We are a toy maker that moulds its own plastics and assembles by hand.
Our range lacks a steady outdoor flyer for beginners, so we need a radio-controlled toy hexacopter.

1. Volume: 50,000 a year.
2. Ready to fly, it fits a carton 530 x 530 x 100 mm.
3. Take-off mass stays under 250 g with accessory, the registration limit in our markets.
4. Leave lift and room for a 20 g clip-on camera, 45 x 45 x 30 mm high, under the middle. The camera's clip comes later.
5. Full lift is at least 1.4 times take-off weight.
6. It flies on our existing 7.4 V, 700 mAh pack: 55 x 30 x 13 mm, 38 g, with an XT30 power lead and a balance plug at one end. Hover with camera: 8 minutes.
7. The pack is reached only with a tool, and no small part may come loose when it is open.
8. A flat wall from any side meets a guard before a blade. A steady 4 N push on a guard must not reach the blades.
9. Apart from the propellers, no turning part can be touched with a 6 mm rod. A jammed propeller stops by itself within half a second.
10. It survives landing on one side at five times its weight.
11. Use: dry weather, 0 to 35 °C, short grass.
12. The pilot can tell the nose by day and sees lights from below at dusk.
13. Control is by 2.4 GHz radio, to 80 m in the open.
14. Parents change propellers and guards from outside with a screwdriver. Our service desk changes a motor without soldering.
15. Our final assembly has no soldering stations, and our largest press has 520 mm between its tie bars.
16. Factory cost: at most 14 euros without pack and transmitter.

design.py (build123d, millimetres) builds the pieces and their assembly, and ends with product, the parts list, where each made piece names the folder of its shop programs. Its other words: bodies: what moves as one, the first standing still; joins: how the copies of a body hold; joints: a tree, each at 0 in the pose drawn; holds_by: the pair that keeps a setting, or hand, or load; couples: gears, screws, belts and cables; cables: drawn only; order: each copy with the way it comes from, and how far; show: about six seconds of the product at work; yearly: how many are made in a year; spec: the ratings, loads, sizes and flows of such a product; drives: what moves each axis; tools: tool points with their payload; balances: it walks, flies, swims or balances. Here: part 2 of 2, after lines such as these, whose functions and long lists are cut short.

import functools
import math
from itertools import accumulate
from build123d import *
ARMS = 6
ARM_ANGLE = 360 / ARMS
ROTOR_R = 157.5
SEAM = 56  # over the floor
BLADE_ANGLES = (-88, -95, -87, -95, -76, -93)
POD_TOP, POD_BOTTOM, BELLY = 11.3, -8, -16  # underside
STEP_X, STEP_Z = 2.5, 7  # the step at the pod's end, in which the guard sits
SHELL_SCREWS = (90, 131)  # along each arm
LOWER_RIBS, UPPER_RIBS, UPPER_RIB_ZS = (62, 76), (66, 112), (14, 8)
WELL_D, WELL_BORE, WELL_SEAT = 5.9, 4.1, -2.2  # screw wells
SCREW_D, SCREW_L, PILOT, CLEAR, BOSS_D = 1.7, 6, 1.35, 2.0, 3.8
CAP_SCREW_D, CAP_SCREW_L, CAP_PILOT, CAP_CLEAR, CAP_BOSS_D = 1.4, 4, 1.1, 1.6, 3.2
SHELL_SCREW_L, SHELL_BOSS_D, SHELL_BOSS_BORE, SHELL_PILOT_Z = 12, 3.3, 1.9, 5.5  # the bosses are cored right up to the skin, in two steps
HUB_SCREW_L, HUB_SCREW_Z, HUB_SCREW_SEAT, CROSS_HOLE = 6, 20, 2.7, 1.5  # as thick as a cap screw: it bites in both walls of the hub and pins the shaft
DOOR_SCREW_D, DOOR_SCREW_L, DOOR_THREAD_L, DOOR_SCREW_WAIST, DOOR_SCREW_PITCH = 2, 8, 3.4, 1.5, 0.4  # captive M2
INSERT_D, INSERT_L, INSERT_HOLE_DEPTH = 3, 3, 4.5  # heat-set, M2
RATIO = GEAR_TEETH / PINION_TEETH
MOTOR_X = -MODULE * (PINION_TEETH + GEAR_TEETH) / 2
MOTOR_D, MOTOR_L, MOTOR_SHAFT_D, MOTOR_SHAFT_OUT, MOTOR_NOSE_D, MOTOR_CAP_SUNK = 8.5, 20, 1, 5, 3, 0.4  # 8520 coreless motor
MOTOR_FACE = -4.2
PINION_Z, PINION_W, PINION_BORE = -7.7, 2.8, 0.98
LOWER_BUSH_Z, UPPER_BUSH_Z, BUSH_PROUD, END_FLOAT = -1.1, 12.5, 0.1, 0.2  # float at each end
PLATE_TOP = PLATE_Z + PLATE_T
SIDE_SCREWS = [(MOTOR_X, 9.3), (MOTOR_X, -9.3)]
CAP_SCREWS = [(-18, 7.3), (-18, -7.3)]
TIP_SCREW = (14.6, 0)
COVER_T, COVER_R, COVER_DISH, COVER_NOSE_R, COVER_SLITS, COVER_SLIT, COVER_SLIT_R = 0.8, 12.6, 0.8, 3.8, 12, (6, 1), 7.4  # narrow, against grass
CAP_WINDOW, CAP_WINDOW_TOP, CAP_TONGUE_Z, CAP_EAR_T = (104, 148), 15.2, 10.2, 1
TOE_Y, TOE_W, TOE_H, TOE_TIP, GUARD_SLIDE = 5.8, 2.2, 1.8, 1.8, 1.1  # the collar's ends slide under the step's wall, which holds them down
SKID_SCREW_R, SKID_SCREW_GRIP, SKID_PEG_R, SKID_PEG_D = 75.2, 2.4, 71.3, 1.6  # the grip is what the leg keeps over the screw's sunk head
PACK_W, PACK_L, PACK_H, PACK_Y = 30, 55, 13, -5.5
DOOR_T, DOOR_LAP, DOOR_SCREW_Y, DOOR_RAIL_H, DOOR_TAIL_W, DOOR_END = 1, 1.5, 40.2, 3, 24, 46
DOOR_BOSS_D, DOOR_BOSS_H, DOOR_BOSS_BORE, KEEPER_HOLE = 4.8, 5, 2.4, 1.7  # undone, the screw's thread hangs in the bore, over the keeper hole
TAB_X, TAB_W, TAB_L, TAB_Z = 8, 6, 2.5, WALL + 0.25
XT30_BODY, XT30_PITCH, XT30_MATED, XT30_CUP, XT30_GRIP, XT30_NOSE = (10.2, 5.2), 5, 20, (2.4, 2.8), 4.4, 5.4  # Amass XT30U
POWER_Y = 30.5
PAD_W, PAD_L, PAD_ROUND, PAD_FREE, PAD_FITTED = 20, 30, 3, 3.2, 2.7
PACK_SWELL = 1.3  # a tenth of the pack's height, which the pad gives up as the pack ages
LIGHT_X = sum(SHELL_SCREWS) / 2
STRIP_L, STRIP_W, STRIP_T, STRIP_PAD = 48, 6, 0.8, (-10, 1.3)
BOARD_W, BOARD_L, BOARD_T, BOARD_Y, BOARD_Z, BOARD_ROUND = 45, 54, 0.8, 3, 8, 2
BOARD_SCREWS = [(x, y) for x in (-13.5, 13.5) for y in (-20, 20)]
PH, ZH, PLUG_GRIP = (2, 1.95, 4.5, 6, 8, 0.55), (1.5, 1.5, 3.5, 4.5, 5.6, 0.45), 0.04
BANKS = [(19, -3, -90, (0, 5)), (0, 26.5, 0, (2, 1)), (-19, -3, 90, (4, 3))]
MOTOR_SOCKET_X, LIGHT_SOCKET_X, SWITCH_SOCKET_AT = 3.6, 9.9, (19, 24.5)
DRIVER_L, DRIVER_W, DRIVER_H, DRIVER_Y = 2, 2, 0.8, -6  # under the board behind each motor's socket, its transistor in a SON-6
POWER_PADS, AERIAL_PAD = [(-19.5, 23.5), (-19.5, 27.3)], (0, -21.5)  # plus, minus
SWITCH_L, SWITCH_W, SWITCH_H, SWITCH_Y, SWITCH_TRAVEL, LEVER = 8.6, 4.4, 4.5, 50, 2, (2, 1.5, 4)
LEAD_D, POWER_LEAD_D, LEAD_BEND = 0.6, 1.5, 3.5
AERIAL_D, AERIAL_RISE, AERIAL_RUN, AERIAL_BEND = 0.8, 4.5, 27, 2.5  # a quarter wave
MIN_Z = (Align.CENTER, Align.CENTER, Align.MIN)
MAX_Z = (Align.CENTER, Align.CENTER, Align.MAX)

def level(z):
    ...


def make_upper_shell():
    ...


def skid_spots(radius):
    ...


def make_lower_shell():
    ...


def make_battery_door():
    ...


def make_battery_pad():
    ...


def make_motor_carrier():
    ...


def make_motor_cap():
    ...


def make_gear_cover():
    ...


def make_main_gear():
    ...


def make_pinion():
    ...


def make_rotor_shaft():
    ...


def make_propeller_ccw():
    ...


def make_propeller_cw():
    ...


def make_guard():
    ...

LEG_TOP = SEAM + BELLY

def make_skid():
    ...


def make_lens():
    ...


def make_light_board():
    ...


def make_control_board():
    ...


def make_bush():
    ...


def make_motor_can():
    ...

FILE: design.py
def make_motor_shaft():  # its knurl bites into the pinion, and is drawn plain
    with BuildPart() as shaft:
        with Locations((0, 0, MOTOR_SHAFT_OUT)):
            Cylinder(MOTOR_SHAFT_D / 2, MOTOR_SHAFT_OUT + MOTOR_L - 3, align=MAX_Z)
        chamfer(shaft.edges().group_by(Axis.Z)[-1], 0.1)
    return shaft.part


def make_screw(d, length, head_d, head_h, point):
    """A cross-recessed pan head screw."""
    with BuildPart() as screw:
        with BuildSketch(Plane.XZ):
            Polygon((0, -length), (d / 2 - 0.4 * point, -length), (d / 2, point - length), (d / 2, 0), (head_d / 2, 0), (head_d / 2, 0.55 * head_h), (head_d / 3, head_h), (0, head_h), align=None)
        revolve(axis=Axis.Z)
        with BuildSketch(level(head_h)):
            Rectangle(d, d / 4)
            Rectangle(d / 4, d)
        extrude(amount=-0.6 * head_h, mode=Mode.SUBTRACT)
    return screw.part


def make_door_screw():
    """Its thread forms its way through the door's keeper hole once; then the waist turns free there, and the screw can't drop out."""
    with BuildPart() as screw:
        add(make_screw(DOOR_SCREW_D, DOOR_SCREW_L, 4, 1.6, 0.3))
        with BuildSketch():
            Circle(DOOR_SCREW_D)
            Circle(DOOR_SCREW_WAIST / 2, mode=Mode.SUBTRACT)
        extrude(amount=DOOR_THREAD_L - DOOR_SCREW_L, mode=Mode.SUBTRACT)
    return screw.part


def make_door_insert():
    with BuildPart() as insert:
        Cylinder(INSERT_D / 2, INSERT_L, align=MAX_Z)
        Hole(DOOR_SCREW_D / 2)
    return insert.part


def make_battery():
    """The pack, with its balance lead and JST XH plug."""
    with BuildPart() as pack:
        Box(PACK_W, PACK_L, PACK_H, align=MIN_Z)
        fillet(pack.edges().filter_by(Axis.Y), 2.5)
        with Locations((0, PACK_L / 2, PACK_H / 2)):
            with Locations((0, 1.5)):
                Box(5, 3, 1.2)
            with Locations((0, 6.9)):
                Box(9.8, 7.8, 4.1)
    return pack.part


def pin_spot(series, ways, number):
    """Where a header's pin lies: pin 1 toward -x, with the keyway toward +y."""
    return (number - (ways + 1) / 2) * series[0], series[5]


def header(series, ways):
    pitch, end, width, high, _, _ = series
    length = (ways - 1) * pitch + 2 * end
    with BuildPart() as socket:
        Box(length, width, high, align=MIN_Z)
        with Locations((0, 0, high)):
            Box(length - 1, width - 1, high - 1.5, align=MAX_Z, mode=Mode.SUBTRACT)
            with Locations((0, width / 2)):  # keyway
                Box((ways - 1) * pitch * 0.6, 2, high - 2.5, align=MAX_Z, mode=Mode.SUBTRACT)
    return socket.part


def housing(series, ways):
    pitch, end, width, _, mated, _ = series
    length = (ways - 1) * pitch + 2 * end
    with BuildPart() as plug:
        with Locations((0, 0, mated)):
            Box(length - 1 + PLUG_GRIP, width - 1 + PLUG_GRIP, mated - 1.5, align=MAX_Z)
            Box(length, width, 1, align=MAX_Z)
            with Locations((0, width / 2 - 0.5)):  # key
                Box((ways - 1) * pitch * 0.6 - 0.2, 1, mated - 3, align=MAX_Z)
    return plug.part


def make_arm_socket():
    return header(PH, 2)


def make_arm_plug():
    return housing(PH, 2)


def make_light_socket():
    return header(ZH, 2)


def make_light_plug():
    return housing(ZH, 2)


def make_switch_socket():
    return header(ZH, 3)


def make_switch_plug():
    return housing(ZH, 3)


def xt30_outline(x, inset):
    """Across the plug at x. The two cut corners, on the minus side, key it."""
    with BuildSketch(Plane.YZ.offset(x)) as outline:
        Rectangle(*(size - 2 * inset for size in XT30_BODY))
        chamfer(outline.vertices().group_by(Axis.X)[-1], 1.3 - 0.6 * inset)
    return outline.sketch


XT30_END = XT30_MATED / 2 - XT30_CUP[1]  # where each housing ends and its solder cups begin
XT30_JOINT = XT30_GRIP - XT30_END


def solder_cups(way):  # their heat-shrink sleeves are left out
    with BuildPart() as cups:
        with BuildSketch(Plane.YZ.offset(way * XT30_END)):
            with GridLocations(XT30_PITCH, 0, 2, 1):
                Circle(XT30_CUP[0] / 2)
        extrude(amount=way * XT30_CUP[1])
    return cups.part


def make_battery_socket():  # its pins are left out
    with BuildPart() as socket:
        extrude(xt30_outline(XT30_JOINT, 0), XT30_END - XT30_JOINT)
        extrude(xt30_outline(XT30_JOINT, 0.6), XT30_NOSE + 0.2, mode=Mode.SUBTRACT)
        add(solder_cups(1))
    return socket.part


def make_battery_plug():
    with BuildPart() as plug:
        extrude(xt30_outline(-XT30_END, 0), XT30_GRIP)
        extrude(xt30_outline(XT30_JOINT, 0.6 - PLUG_GRIP / 2), XT30_NOSE)
        add(solder_cups(-1))
    return plug.part


def make_motor_driver():  # its pads are left out
    with BuildPart() as driver:
        Box(DRIVER_L, DRIVER_W, DRIVER_H, align=MAX_Z)
    return driver.part


def make_aerial():
    with BuildPart() as aerial:
        with BuildLine() as way:
            FilletPolyline((0, 0, 0), (0, 0, AERIAL_RISE), (0, -AERIAL_RUN, AERIAL_RISE), radius=AERIAL_BEND)
        with BuildSketch():
            Circle(AERIAL_D / 2)
        sweep(path=way.line)
    return aerial.part


def make_switch_body():
    with BuildPart() as body:
        Box(SWITCH_L, SWITCH_W, SWITCH_H, align=MIN_Z)
        with Locations((0, 0, SWITCH_H)):
            Box(LEVER[0] + SWITCH_TRAVEL + 0.2, LEVER[1] + 0.2, 2, mode=Mode.SUBTRACT)
        with GridLocations(2, 0, 3, 1):
            Box(0.6, 0.4, 3.2, align=MAX_Z)
    return body.part


def make_switch_lever():
    with BuildPart() as lever:
        with Locations((-SWITCH_TRAVEL / 2, 0, SWITCH_H - 0.95)):
            Box(LEVER[0], LEVER[1], LEVER[2] + 0.95, align=MIN_Z)
    return lever.part


# ---------------------------------------------------------------- places

CENTRE = Pos(0, 0, SEAM)
ARM = [CENTRE * Rot(0, 0, k * ARM_ANGLE) for k in range(ARMS)]
POD = [arm * Pos(ROTOR_R, 0) for arm in ARM]
ROTOR = [pod * Rot(0, 0, angle) for pod, angle in zip(POD, BLADE_ANGLES)]
FLIP = Rot(180, 0, 0)
MOTOR = [pod * Pos(MOTOR_X, 0, MOTOR_FACE) * FLIP for pod in POD]
BOARD_TOP = BOARD_Z + BOARD_T
BANK = [Pos(x, y) * Rot(0, 0, turn) for x, y, turn, _ in BANKS]
BANK_OF_ARM = {k: (bank, side) for bank, (*_, arms) in zip(BANK, BANKS) for k, side in zip(arms, (-1, 1))}
ON_BOARD = CENTRE * Pos(0, 0, BOARD_TOP)
SOCKET, LIGHT_SOCKET = ([ON_BOARD * BANK_OF_ARM[k][0] * Pos(BANK_OF_ARM[k][1] * x, 0) for k in range(ARMS)] for x in (MOTOR_SOCKET_X, LIGHT_SOCKET_X))
SWITCH_SOCKET = ON_BOARD * Pos(*SWITCH_SOCKET_AT) * Rot(0, 0, -90)
POWER = CENTRE * Pos(0, POWER_Y, BELLY + XT30_BODY[1] / 2)
SWITCH = CENTRE * Pos(0, SWITCH_Y, -SWITCH_W / 2) * Rot(-90, 0, 0)
HUB_SCREW = Pos(0, HUB_SCREW_SEAT, HUB_SCREW_Z) * Rot(-90, 0, 0)

if __name__ == "__main__":
    ccw, cw, bush, skid = make_propeller_ccw(), make_propeller_cw(), make_bush(), make_skid()
    carrier, cap, cover, guard = make_motor_carrier(), make_motor_cap(), make_gear_cover(), make_guard()
    can, motor_shaft, pinion, gear, shaft = make_motor_can(), make_motor_shaft(), make_pinion(), make_main_gear(), make_rotor_shaft()
    lens, strip, socket, plug = make_lens(), make_light_board(), make_arm_socket(), make_arm_plug()
    light_socket, light_plug, driver = make_light_socket(), make_light_plug(), make_motor_driver()
    screw = make_screw(SCREW_D, SCREW_L, 3.2, 1.4, 1.4)
    cap_screw = make_screw(CAP_SCREW_D, CAP_SCREW_L, 2.7, 1.15, 1.1)
    shell_screw = make_screw(SCREW_D, SHELL_SCREW_L, 3.2, 1.4, 1.4)
    hub_screw = make_screw(CAP_SCREW_D, HUB_SCREW_L, 2.7, 1.15, 1.1)
    assembly = Compound(children=[
        CENTRE * make_lower_shell(),  # Lower shell-1
        CENTRE * make_upper_shell(),  # Upper shell-1
        *[pod * carrier for pod in POD],  # Motor carrier
        *[pod * Pos(0, 0, z) * bush for pod in POD for z in (LOWER_BUSH_Z, UPPER_BUSH_Z)],  # Bush
        *[place * can for place in MOTOR],  # Motor can
        *[place * motor_shaft for place in MOTOR],  # Motor shaft
        *[pod * Pos(MOTOR_X, 0, PINION_Z) * Rot(0, 0, 180) * pinion for pod in POD],  # Pinion
        *[pod * gear for pod in POD],  # Main gear
        *[place * shaft for place in ROTOR],  # Rotor shaft
        *[pod * cap for pod in POD],  # Motor cap
        *[pod * cover for pod in POD],  # Gear cover
        *[pod * guard for pod in POD],  # Guard
        *[ROTOR[k] * ccw for k in (0, 2)],  # Black propeller CCW
        *[ROTOR[k] * cw for k in (1, 3)],  # Black propeller CW
        ROTOR[4] * ccw,  # Green propeller CCW-1
        ROTOR[5] * cw,  # Green propeller CW-1
        *[Rot(0, 0, turn) * skid for turn in (0, 180)],  # Skid
        *[arm * Pos(LIGHT_X, 0) * lens for arm in ARM],  # Lens
        *[arm * Pos(LIGHT_X, 0) * FLIP * strip for arm in ARM],  # Light board
        CENTRE * Pos(0, 0, BOARD_Z) * make_control_board(),  # Control board-1
        *[place * Pos(0, DRIVER_Y, -BOARD_T) * driver for place in SOCKET],  # Motor driver
        *[place * socket for place in SOCKET],  # Arm socket
        *[place * plug for place in SOCKET],  # Arm plug
        *[place * light_socket for place in LIGHT_SOCKET],  # Light socket
        *[place * light_plug for place in LIGHT_SOCKET],  # Light plug
        SWITCH_SOCKET * make_switch_socket(),  # Switch socket-1
        SWITCH_SOCKET * make_switch_plug(),  # Switch plug-1
        CENTRE * Pos(*AERIAL_PAD, BOARD_TOP) * make_aerial(),  # Aerial-1
        POWER * make_battery_socket(),  # Battery socket-1
        POWER * make_battery_plug(),  # Battery plug-1
        SWITCH * make_switch_body(),  # Switch body-1
        SWITCH * make_switch_lever(),  # Switch lever-1
        CENTRE * Pos(0, PACK_Y, BELLY + PAD_FITTED) * make_battery(),  # Battery-1
        CENTRE * make_battery_door(),  # Battery door-1
        CENTRE * Pos(0, PACK_Y, BELLY) * make_battery_pad(),  # Battery pad-1
        *[pod * Pos(x, y, PLATE_TOP + CAP_EAR_T) * cap_screw for pod in POD for x, y in CAP_SCREWS],  # Cap screw
        *[place * HUB_SCREW * hub_screw for place in ROTOR],  # Propeller screw
        *[pod * Pos(x, y, POD_BOTTOM - COVER_T) * FLIP * screw for pod in POD for x, y in SIDE_SCREWS],  # Carrier screw
        *[pod * Pos(*TIP_SCREW, WELL_SEAT) * FLIP * screw for pod in POD],  # Guard screw
        *[arm * Pos(x, 0, WELL_SEAT) * FLIP * shell_screw for arm in ARM for x in SHELL_SCREWS],  # Shell screw
        *[CENTRE * Pos(x, y, BOARD_TOP) * screw for x, y in BOARD_SCREWS],  # Board screw
        *[Pos(x, y, LEG_TOP - SKID_SCREW_GRIP) * FLIP * screw for x, y in skid_spots(SKID_SCREW_R)],  # Skid screw
        CENTRE * Pos(0, DOOR_SCREW_Y, BELLY) * FLIP * make_door_insert(),  # Door insert-1
        CENTRE * Pos(0, DOOR_SCREW_Y, BELLY - DOOR_BOSS_H) * FLIP * make_door_screw(),  # Door screw-1
    ])

# ---------------------------------------------------------------- product

NUMBERS = range(1, ARMS + 1)
PROPELLERS = ["Black propeller CCW-1", "Black propeller CW-1", "Black propeller CCW-2", "Black propeller CW-2", "Green propeller CCW-1", "Green propeller CW-1"]
MOTOR_OHMS, SHUNT_OHMS = 1.3, 0.05
CURRENT_LIMIT = 1.67  # the controller shortens a motor's pulses when its shunt shows this
MOTOR_NAME = f"coreless motor 8.5 x 20, knurled shaft 1, 7.4 V, 56000 rpm, {MOTOR_OHMS} ohm"
SWITCH_NAME = "slide switch SPDT, 8.6 x 4.4, 2 mm travel, lever 4"
TAPPING = f"TAPPING {SCREW_D}x{SCREW_L}"
ROTOR_RPM = 6500
UP, DOWN = [0, 0, 1], [0, 0, -1]


def copies(name, count=ARMS):
    return [f"{name}-{n}" for n in range(1, count + 1)]


def pair(name, n):
    return [f"{name}-{2 * n - 1}", f"{name}-{2 * n}"]


def at(place, x=0, y=0, z=0):
    return [round(v, 3) for v in (place * Pos(x, y, z)).position]


def toward(place, x, y, z):
    return [round(v, 4) for v in (Vector(at(place, x, y, z)) - Vector(at(place))).normalized()]


def outward(n, distance):
    return [distance * v for v in toward(POD[n - 1], 1, 0, 0)]


def lead(d, colour, *stations):
    """A wire through stations of (place, point, heading)."""
    return {"d": d, "finish": f"{colour} pvc", "through": [["frame", at(place, *point), toward(place, *way)] for place, point, way in stations]}


def arm_leads(k):
    """Motor and light leads of one arm, each pair with a plug of its own. Way 1 is plus."""
    arm, motor_x, out = ARM[k], ROTOR_R + MOTOR_X, (1, 0, 0)
    rear = MOTOR_FACE + MOTOR_L - MOTOR_CAP_SUNK
    wires = []
    for number, side, motor_colour, light_colour in zip((1, 2), (1, -1), ("red", "blue") if k % 2 else ("white", "black"), ("yellow", "grey")):
        def from_plug(socket, series, lane, high):
            foot = Vector(at(arm.inverse() * socket, *pin_spot(series, 2, number), series[4]))
            low = Vector(LOWER_RIBS[0] - 12, side * lane, high)
            way = Vector(low.X - foot.X, low.Y - foot.Y).normalized()
            return [(arm, tuple(foot), UP), (arm, tuple(foot + way * LEAD_BEND + Vector(0, 0, LEAD_BEND)), tuple(way)), (arm, tuple(low), (1, 0, -1)),
                    *[(arm, (x, side * lane, -2), out) for x in LOWER_RIBS]]
        wires.append(lead(LEAD_D, motor_colour, *from_plug(SOCKET[k], PH, 2.4, 7), (arm, (SHELL_SCREWS[0], side * 4.6, 0), (1, 0, 0.1)), (arm, (UPPER_RIBS[1], side * 3.6, 2.5), (1, 0, 0.1)),
                          (arm, (SHELL_SCREWS[1], side * 2.8, 7.5), (1, 0, 0.1)), (arm, (motor_x - 7.6, side * 0.8, 8), out), (arm, (motor_x - 5.1, side * 0.8, 10.5), UP),
                          (arm, (motor_x - 5.1, side * 0.8, rear), UP), (arm, (motor_x - 3.25, side * 0.8, rear + 1.85), out), (arm, (motor_x - 1.4, side * 0.8, rear), DOWN)))
        pad, over = (LIGHT_X + STRIP_PAD[0], -side * STRIP_PAD[1]), 3 + side * LEAD_D
        wires.append(lead(LEAD_D, light_colour, *from_plug(LIGHT_SOCKET[k], ZH, 0.8, 4), (arm, (SHELL_SCREWS[0], side * 2.9, over), out), (arm, (pad[0] - over, pad[1], over), out), (arm, (*pad, 0), DOWN)))
    return wires


def power_leads(colour, pad, side):
    """One pole: from the board to the socket, and from the plug to the pack. Each is folded back in the pocket behind the pack;
    drawn out, they let the pair hang 25 clear of the belly, where two hands pull it apart."""
    y, low, r = POWER_Y + side * XT30_PITCH / 2, BELLY + XT30_BODY[1] / 2, 3 * POWER_LEAD_D + 0.1
    end, right, left = XT30_MATED / 2, (1, 0, 0), (-1, 0, 0)
    board = [((*pad, BOARD_Z), DOWN), ((pad[0] + r, pad[1], BOARD_Z - r), right), ((end, y, BOARD_Z - r), right), ((end + r, y, BOARD_Z - 2 * r), DOWN),
             ((end + r, y, low + r), DOWN), ((end, y, low), left)]
    tab_x, tab_y, high = 2 + side * XT30_PITCH / 2, PACK_Y + PACK_L / 2, low + 2 * r + PACK_SWELL
    pack = [((-end, y, low), left), ((-end - r, y, low + r), UP), ((-end - r, y, high - r), UP), ((-end, y, high), right), ((tab_x + tab_y - y, y, high), right), ((tab_x, tab_y, high), (0, -1, 0))]
    return [lead(POWER_LEAD_D, colour, *[(CENTRE, point, way) for point, way in stations]) for stations in (board, pack)]


def switch_lead(colour, number, pin_x):
    x, y = pin_spot(ZH, 3, number)
    return lead(LEAD_D, colour, (SWITCH_SOCKET, (x, y, ZH[4]), UP), (SWITCH_SOCKET, (x - LEAD_BEND, y + x / 2, ZH[4] + LEAD_BEND + 3), (-1, 0, 0)),
                (CENTRE, (pin_x + 8, 40 - pin_x, 6), (-1, 0.3, -1)), (SWITCH, (pin_x, 0, -3.2), UP))


def drive_steps(n):
    return [
        {"group": f"motor {n}", "steps": [{"put": [f"Motor can-{n}", f"Motor shaft-{n}"]}, {"put": [f"Pinion-{n}"], "from": DOWN, "travel": 8}]},
        {"group": f"spindle {n}", "steps": [{"put": [f"Rotor shaft-{n}"]}, {"put": [f"Main gear-{n}"], "from": DOWN, "travel": 8}]},
        {"group": f"drive {n}", "steps": [
            {"put": [f"Motor carrier-{n}"]},
            {"put": [f"Bush-{2 * n - 1}"], "from": DOWN, "travel": 10},
            {"put": [f"Bush-{2 * n}"], "from": UP, "travel": 10},
            {"put": [f"@motor {n}"], "from": UP, "travel": 25},
            {"put": [f"@spindle {n}"], "from": DOWN, "travel": 35},
            {"put": [f"Motor cap-{n}"], "from": UP, "travel": 30},
            {"put": pair("Cap screw", n), "from": UP, "travel": 30}]},
        {"put": [f"@drive {n}"], "from": UP, "travel": 25},
        {"put": [f"Gear cover-{n}"], "from": DOWN, "travel": 12},
        {"put": pair("Carrier screw", n), "from": DOWN, "travel": 15},
    ]


def spin(turns):
    return {f"rotor {n}": 360 * turns for n in NUMBERS}


def moulded(folder, material, finish):
    return {"folder": folder, "material": material, "finish": finish}


def bought_plug(name, grams, colour="white"):
    return {"bought": name, "material": "PA6", "finish": f"{colour} plastic", "grams": grams}


BOARD_SOCKETS, BOARD_PLUGS = ([*copies(f"Arm {part}"), *copies(f"Light {part}"), f"Switch {part}-1"] for part in ("socket", "plug"))
DRIVERS = copies("Motor driver")
BLACK, GREEN, PROP_GREEN = "#17181c plastic", "#7fdc3c plastic", "#4fd45a plastic"
product = {
    "name": "X-toy hexacopter",
    "yearly": 50000,
    "pieces": {
        "Upper shell": moulded("upper_shell", "PP", GREEN),  # impact copolymer of PP
        "Lower shell": moulded("lower_shell", "PP", BLACK),  # impact copolymer of PP
        "Motor cap": moulded("motor_cap", "PP", GREEN),
        "Gear cover": moulded("gear_cover", "PP", BLACK),
        "Battery door": moulded("battery_door", "ABS", BLACK),
        "Guard": moulded("guard", "PP", BLACK),
        "Skid": moulded("skid", "PP", BLACK),
        "Black propeller CCW": moulded("propeller_ccw", "PP", BLACK),
        "Green propeller CCW": moulded("propeller_ccw", "PP", PROP_GREEN),
        "Black propeller CW": moulded("propeller_cw", "PP", BLACK),
        "Green propeller CW": moulded("propeller_cw", "PP", PROP_GREEN),
        "Motor carrier": moulded("motor_carrier", "PA6", "#b4b8c0 plastic"),
        "Main gear": moulded("main_gear", "acetal (POM)", "white plastic"),
        "Pinion": moulded("pinion", "PA6", "white plastic"),
        "Lens": moulded("lens", "PS", "clear"),
        "Rotor shaft": {"folder": "rotor_shaft", "material": "stainless steel 304", "finish": "steel"},
        "Bush": {"bought": "sintered bronze bush 3 x 6 x 2, oil-soaked", "material": "sintered bronze SINT-A50, oil-soaked", "finish": "bronze, brass-coloured", "grams": 0.28},
        "Battery pad": {"folder": "battery_pad", "material": "foam", "finish": "black foam"},  # soft, so that the pack can swell against it
        # The boards' colours are those of their solder masks
        "Control board": {"folder": "control_board", "material": "FR4", "finish": "#b0201c plastic"},
        "Light board": {"folder": "light_board", "material": "FR4", "finish": "white plastic"},
        "Motor can": {"bought": MOTOR_NAME, "material": "steel, nickel plated", "finish": "nickel", "grams": 5.3},
        "Motor shaft": {"bought": MOTOR_NAME, "material": "stainless steel", "finish": "steel", "grams": 0.18},
        "Battery": {"bought": "lithium polymer battery, 2 cells, 7.4 V, 700 mAh, 25C, with protection board, thermistor and balance lead", "material": "foil pouch, lithium polymer", "finish": "#2850a0 plastic", "grams": 38},
        "Motor driver": {"bought": "N-channel MOSFET CSD17313Q2, SON-6 2 x 2, 30 V, 5 A, 3 V gate", "material": "epoxy", "finish": "black plastic", "grams": 0.01},
        "Arm socket": bought_plug("JST PH header B2B-PH-K, 2 A", 0.12),
        "Arm plug": bought_plug("JST PH plug PHR-2, 2 A", 0.08),
        "Light socket": bought_plug("JST ZH header B2B-ZR, 1 A", 0.07),
        "Light plug": bought_plug("JST ZH plug ZHR-2, 1 A", 0.04),
        "Switch socket": bought_plug("JST ZH header B3B-ZR, 1 A", 0.09),
        "Switch plug": bought_plug("JST ZH plug ZHR-3, 1 A", 0.05),
        "Battery socket": bought_plug("XT30U-M cable connector, 15 A", 0.9, "yellow"),
        "Battery plug": bought_plug("XT30U-F cable connector, 15 A", 0.9, "yellow"),
        "Aerial": {"bought": "wire aerial 2.4 GHz, solid core, 0.8 x 31", "material": "copper", "finish": "grey plastic", "grams": 0.05},
        "Switch body": {"bought": SWITCH_NAME, "material": "zinc steel", "finish": "zinc steel", "grams": 0.37},
        "Switch lever": {"bought": SWITCH_NAME, "material": "pom", "finish": "black plastic", "grams": 0.04},
        "Cap screw": {"bought": f"TAPPING {CAP_SCREW_D}x{CAP_SCREW_L}"},
        "Propeller screw": {"bought": f"TAPPING {CAP_SCREW_D}x{HUB_SCREW_L}"},
        "Shell screw": {"bought": f"TAPPING {SCREW_D}x{SHELL_SCREW_L}"},
        **{f"{use} screw": {"bought": TAPPING} for use in ("Carrier", "Guard", "Board", "Skid")},
        "Door screw": {"bought": f"captive pan head screw M{DOOR_SCREW_D} x {DOOR_SCREW_L}, cross recess, waisted shank", "material": "zinc steel", "finish": "zinc steel", "grams": 0.25,
                       "threads": [{"male": True, "d": DOOR_SCREW_D, "pitch": DOOR_SCREW_PITCH, "from": [0, 0, DOOR_THREAD_L - DOOR_SCREW_L], "to": [0, 0, -DOOR_SCREW_L]}]},
        "Door insert": {"bought": f"INSERT M{DOOR_SCREW_D}x{INSERT_L}"},
    },
    "bodies": {
        "frame": ["Lower shell-1"],
        **{f"rotor {n}": [PROPELLERS[n - 1], f"Rotor shaft-{n}", f"Main gear-{n}", f"Propeller screw-{n}"] for n in NUMBERS},
        **{f"armature {n}": [f"Motor shaft-{n}", f"Pinion-{n}"] for n in NUMBERS},
        "switch lever": ["Switch lever-1"],
    },
    "joins": [
        *[[bush, f"Motor carrier-{n}", "press"] for n in NUMBERS for bush in pair("Bush", n)],
        *[[f"{inner}-{n}", f"{outer}-{n}", "press"] for n in NUMBERS for inner, outer in (("Motor can", "Motor carrier"), ("Motor shaft", "Pinion"), ("Rotor shaft", "Main gear"))],
        *[[part, "Control board-1", "solder"] for part in [*DRIVERS, *BOARD_SOCKETS, "Aerial-1"]],
        # The plugs hold by their sprung contacts and housing catches, and are pulled off by hand
        *[[plug, socket, "press"] for plug, socket in zip(BOARD_PLUGS, BOARD_SOCKETS)],
        ["Battery plug-1", "Battery socket-1", "press"],
        ["Door insert-1", "Lower shell-1", "press"],  # set in hot
        ["Battery pad-1", "Battery door-1", "glue"],  # self-adhesive
    ],
    "joints": [
        # Each rotor's axis points the way it runs: odd ones anticlockwise from above, even ones clockwise.
        *[{"name": f"rotor {n}", "type": "hinge", "on": "frame", "moves": f"rotor {n}", "at": at(POD[n - 1]), "axis": UP if n % 2 else DOWN} for n in NUMBERS],
        *[{"name": f"motor {n}", "type": "hinge", "on": "frame", "moves": f"armature {n}", "at": at(MOTOR[n - 1]), "axis": UP if n % 2 else DOWN} for n in NUMBERS],
        {"name": "power", "type": "slide", "on": "frame", "moves": "switch lever", "at": at(SWITCH, z=SWITCH_H), "axis": [1, 0, 0], "range": [0, SWITCH_TRAVEL],
         "holds_by": ["Switch body-1", "Switch lever-1"]},
    ],
    "couples": [{"follows": f"motor {n}", "drive": f"rotor {n}", "ratio": -RATIO, "between": [f"Pinion-{n}", f"Main gear-{n}"]} for n in NUMBERS],
    # The motor gives 1.24 mN m an ampere over 0.08 A idle; through 6:1 at 85%: 6 mN m at 1.03 A, 8.5 mN m at 1.43 A, for moments.
    # Winding, driver, shunt and leads come to 1.54 ohm. Hover: 5,000 rpm, 3.9 mN m, 0.70 A, 3.9 V of back-EMF, 5.0 V in all, 3.0 A from the pack.
    # Full: 6,500 rpm, 6.6 mN m, 1.12 A, 5.1 V of back-EMF, 6.8 V in all; the six lift 3.8 N, 1.7 times the weight, with the pack down to 7.0 V.
    "drives": [{"joint": f"rotor {n}", "by": [f"Motor can-{n}", f"Motor shaft-{n}"], "rated": 0.006, "peak": 0.0085, "speed": 6 * ROTOR_RPM, "brake": False} for n in NUMBERS],
    # It has no tool: the payload is an allowance for a clip-on camera under the door
    "tools": [{"on": "Battery door-1", "at": at(CENTRE, z=BELLY - DOOR_T), "payload_kg": 0.02}],
    "balances": True,
    # VBAT: the pack, 7.4 V, 17 A at most, over 22 AWG silicone leads and the XT30 pair (15 A) to the control board's pads J7, J8 and its 10 A fuse F1.
    # VM: VBAT behind F1 and the high-side transistor Q7: 6.3 A at full power, 10 A at most. The slide switch works Q7's gate through plug J9, so off cuts every motor.
    # +3V3: regulator U4 from VM, 40 mA, for the controller U1, the gyro and accelerometer U2 and the radio U3 with its wire aerial.
    # Motors 1 to 6: VM and low-side drivers Q1 to Q6 (CSD17313Q2, 5 A), freewheel diodes D1 to D6, plugs J1 to J6 (2 A), 30 AWG leads through the arm.
    # U1 pulses the coreless windings at 120 kHz, ramps the throttle, and ends it at a mean of 1.2 A. The drivers bear a motor's stall current for moments; for plugs and leads,
    # U1 reads shunts R1 to R6 each millisecond, holds a motor to 1.67 A, and stops all rotors when one stays there, or over 60% of its voltage over 1.54 ohm, for 0.2 s. If U1 hangs, its watchdog resets it and the gates fall low.
    # Lights 1 to 6: VM and low-side driver Q8, 15 mA each, on plugs J11 to J16. There are no brakes, encoders or fans.
    "cables": [
        *[wire for k in range(ARMS) for wire in arm_leads(k)],
        *power_leads("red", POWER_PADS[0], -1),
        *power_leads("black", POWER_PADS[1], 1),
        # To the switch's middle pin and the one toward which the lever slides for on.
        switch_lead("red", 3, SWITCH_TRAVEL),
        switch_lead("black", 1, 0),
    ],
    "order": [
        {"put": ["Lower shell-1"]},
        {"put": ["Door insert-1"], "from": DOWN, "travel": 10},
        # The switch, each light board and each motor come with their own leads and plug
        {"put": ["Switch body-1", "Switch lever-1"], "from": UP, "travel": 25},
        {"put": copies("Lens"), "from": UP, "travel": 25},
        {"put": copies("Light board"), "from": UP, "travel": 20},
        *[step for n in NUMBERS for step in drive_steps(n)],
        {"group": "controller", "steps": [{"put": ["Control board-1"]}, {"put": DRIVERS, "from": DOWN, "travel": 5}, {"put": [*BOARD_SOCKETS, "Aerial-1"], "from": UP, "travel": 10}]},
        {"put": ["@controller"], "from": UP, "travel": 30},
        {"put": copies("Board screw", 4), "from": UP, "travel": 20},
        {"put": BOARD_PLUGS, "from": UP, "travel": 15},
        {"put": ["Upper shell-1"], "from": UP, "travel": 40},
        {"put": copies("Shell screw", 2 * ARMS), "from": DOWN, "travel": 25},
        {"put": PROPELLERS, "from": UP, "travel": 20},
        *[{"put": [f"Propeller screw-{n}"], "from": toward(ROTOR[n - 1], 0, 1, 0), "travel": 25} for n in NUMBERS],
        *[{"put": [f"Guard-{n}"], "path": [outward(n, GUARD_SLIDE), [0, 0, STEP_Z + 0.5], outward(n, 40)]} for n in NUMBERS],
        {"put": copies("Guard screw"), "from": DOWN, "travel": 25},
        {"put": copies("Skid", 2), "from": DOWN, "travel": 10},
        {"put": copies("Skid screw", 4), "from": DOWN, "travel": 50},
        {"put": ["Battery-1"], "from": DOWN, "travel": 60},
        # The socket hangs on the board's leads and the plug on the pack's: they are joined outside the bay, and tucked in
        {"group": "power plugs", "steps": [{"put": ["Battery socket-1"]}, {"put": ["Battery plug-1"], "from": [-1, 0, 0], "travel": 10}]},
        {"put": ["@power plugs"], "from": DOWN, "travel": 25},
        {"group": "door", "steps": [{"put": ["Battery door-1"]}, {"put": ["Battery pad-1"], "from": UP, "travel": 10}]},
        {"put": ["@door"], "path": [[0, TAB_L, 0], [0, 0, -45]]},
        {"put": ["Door screw-1"], "from": DOWN, "travel": 50},
    ],
    "show": [
        {"move": {"power": SWITCH_TRAVEL}, "seconds": 0.5},
        {"light": True, "seconds": 0.5},
        {"move": spin(2), "seconds": 1.5},
        {"move": spin(14), "seconds": 3.5, "steady": True},
    ],
    "spec": {"grams": 200, "volts": 7.4},
}
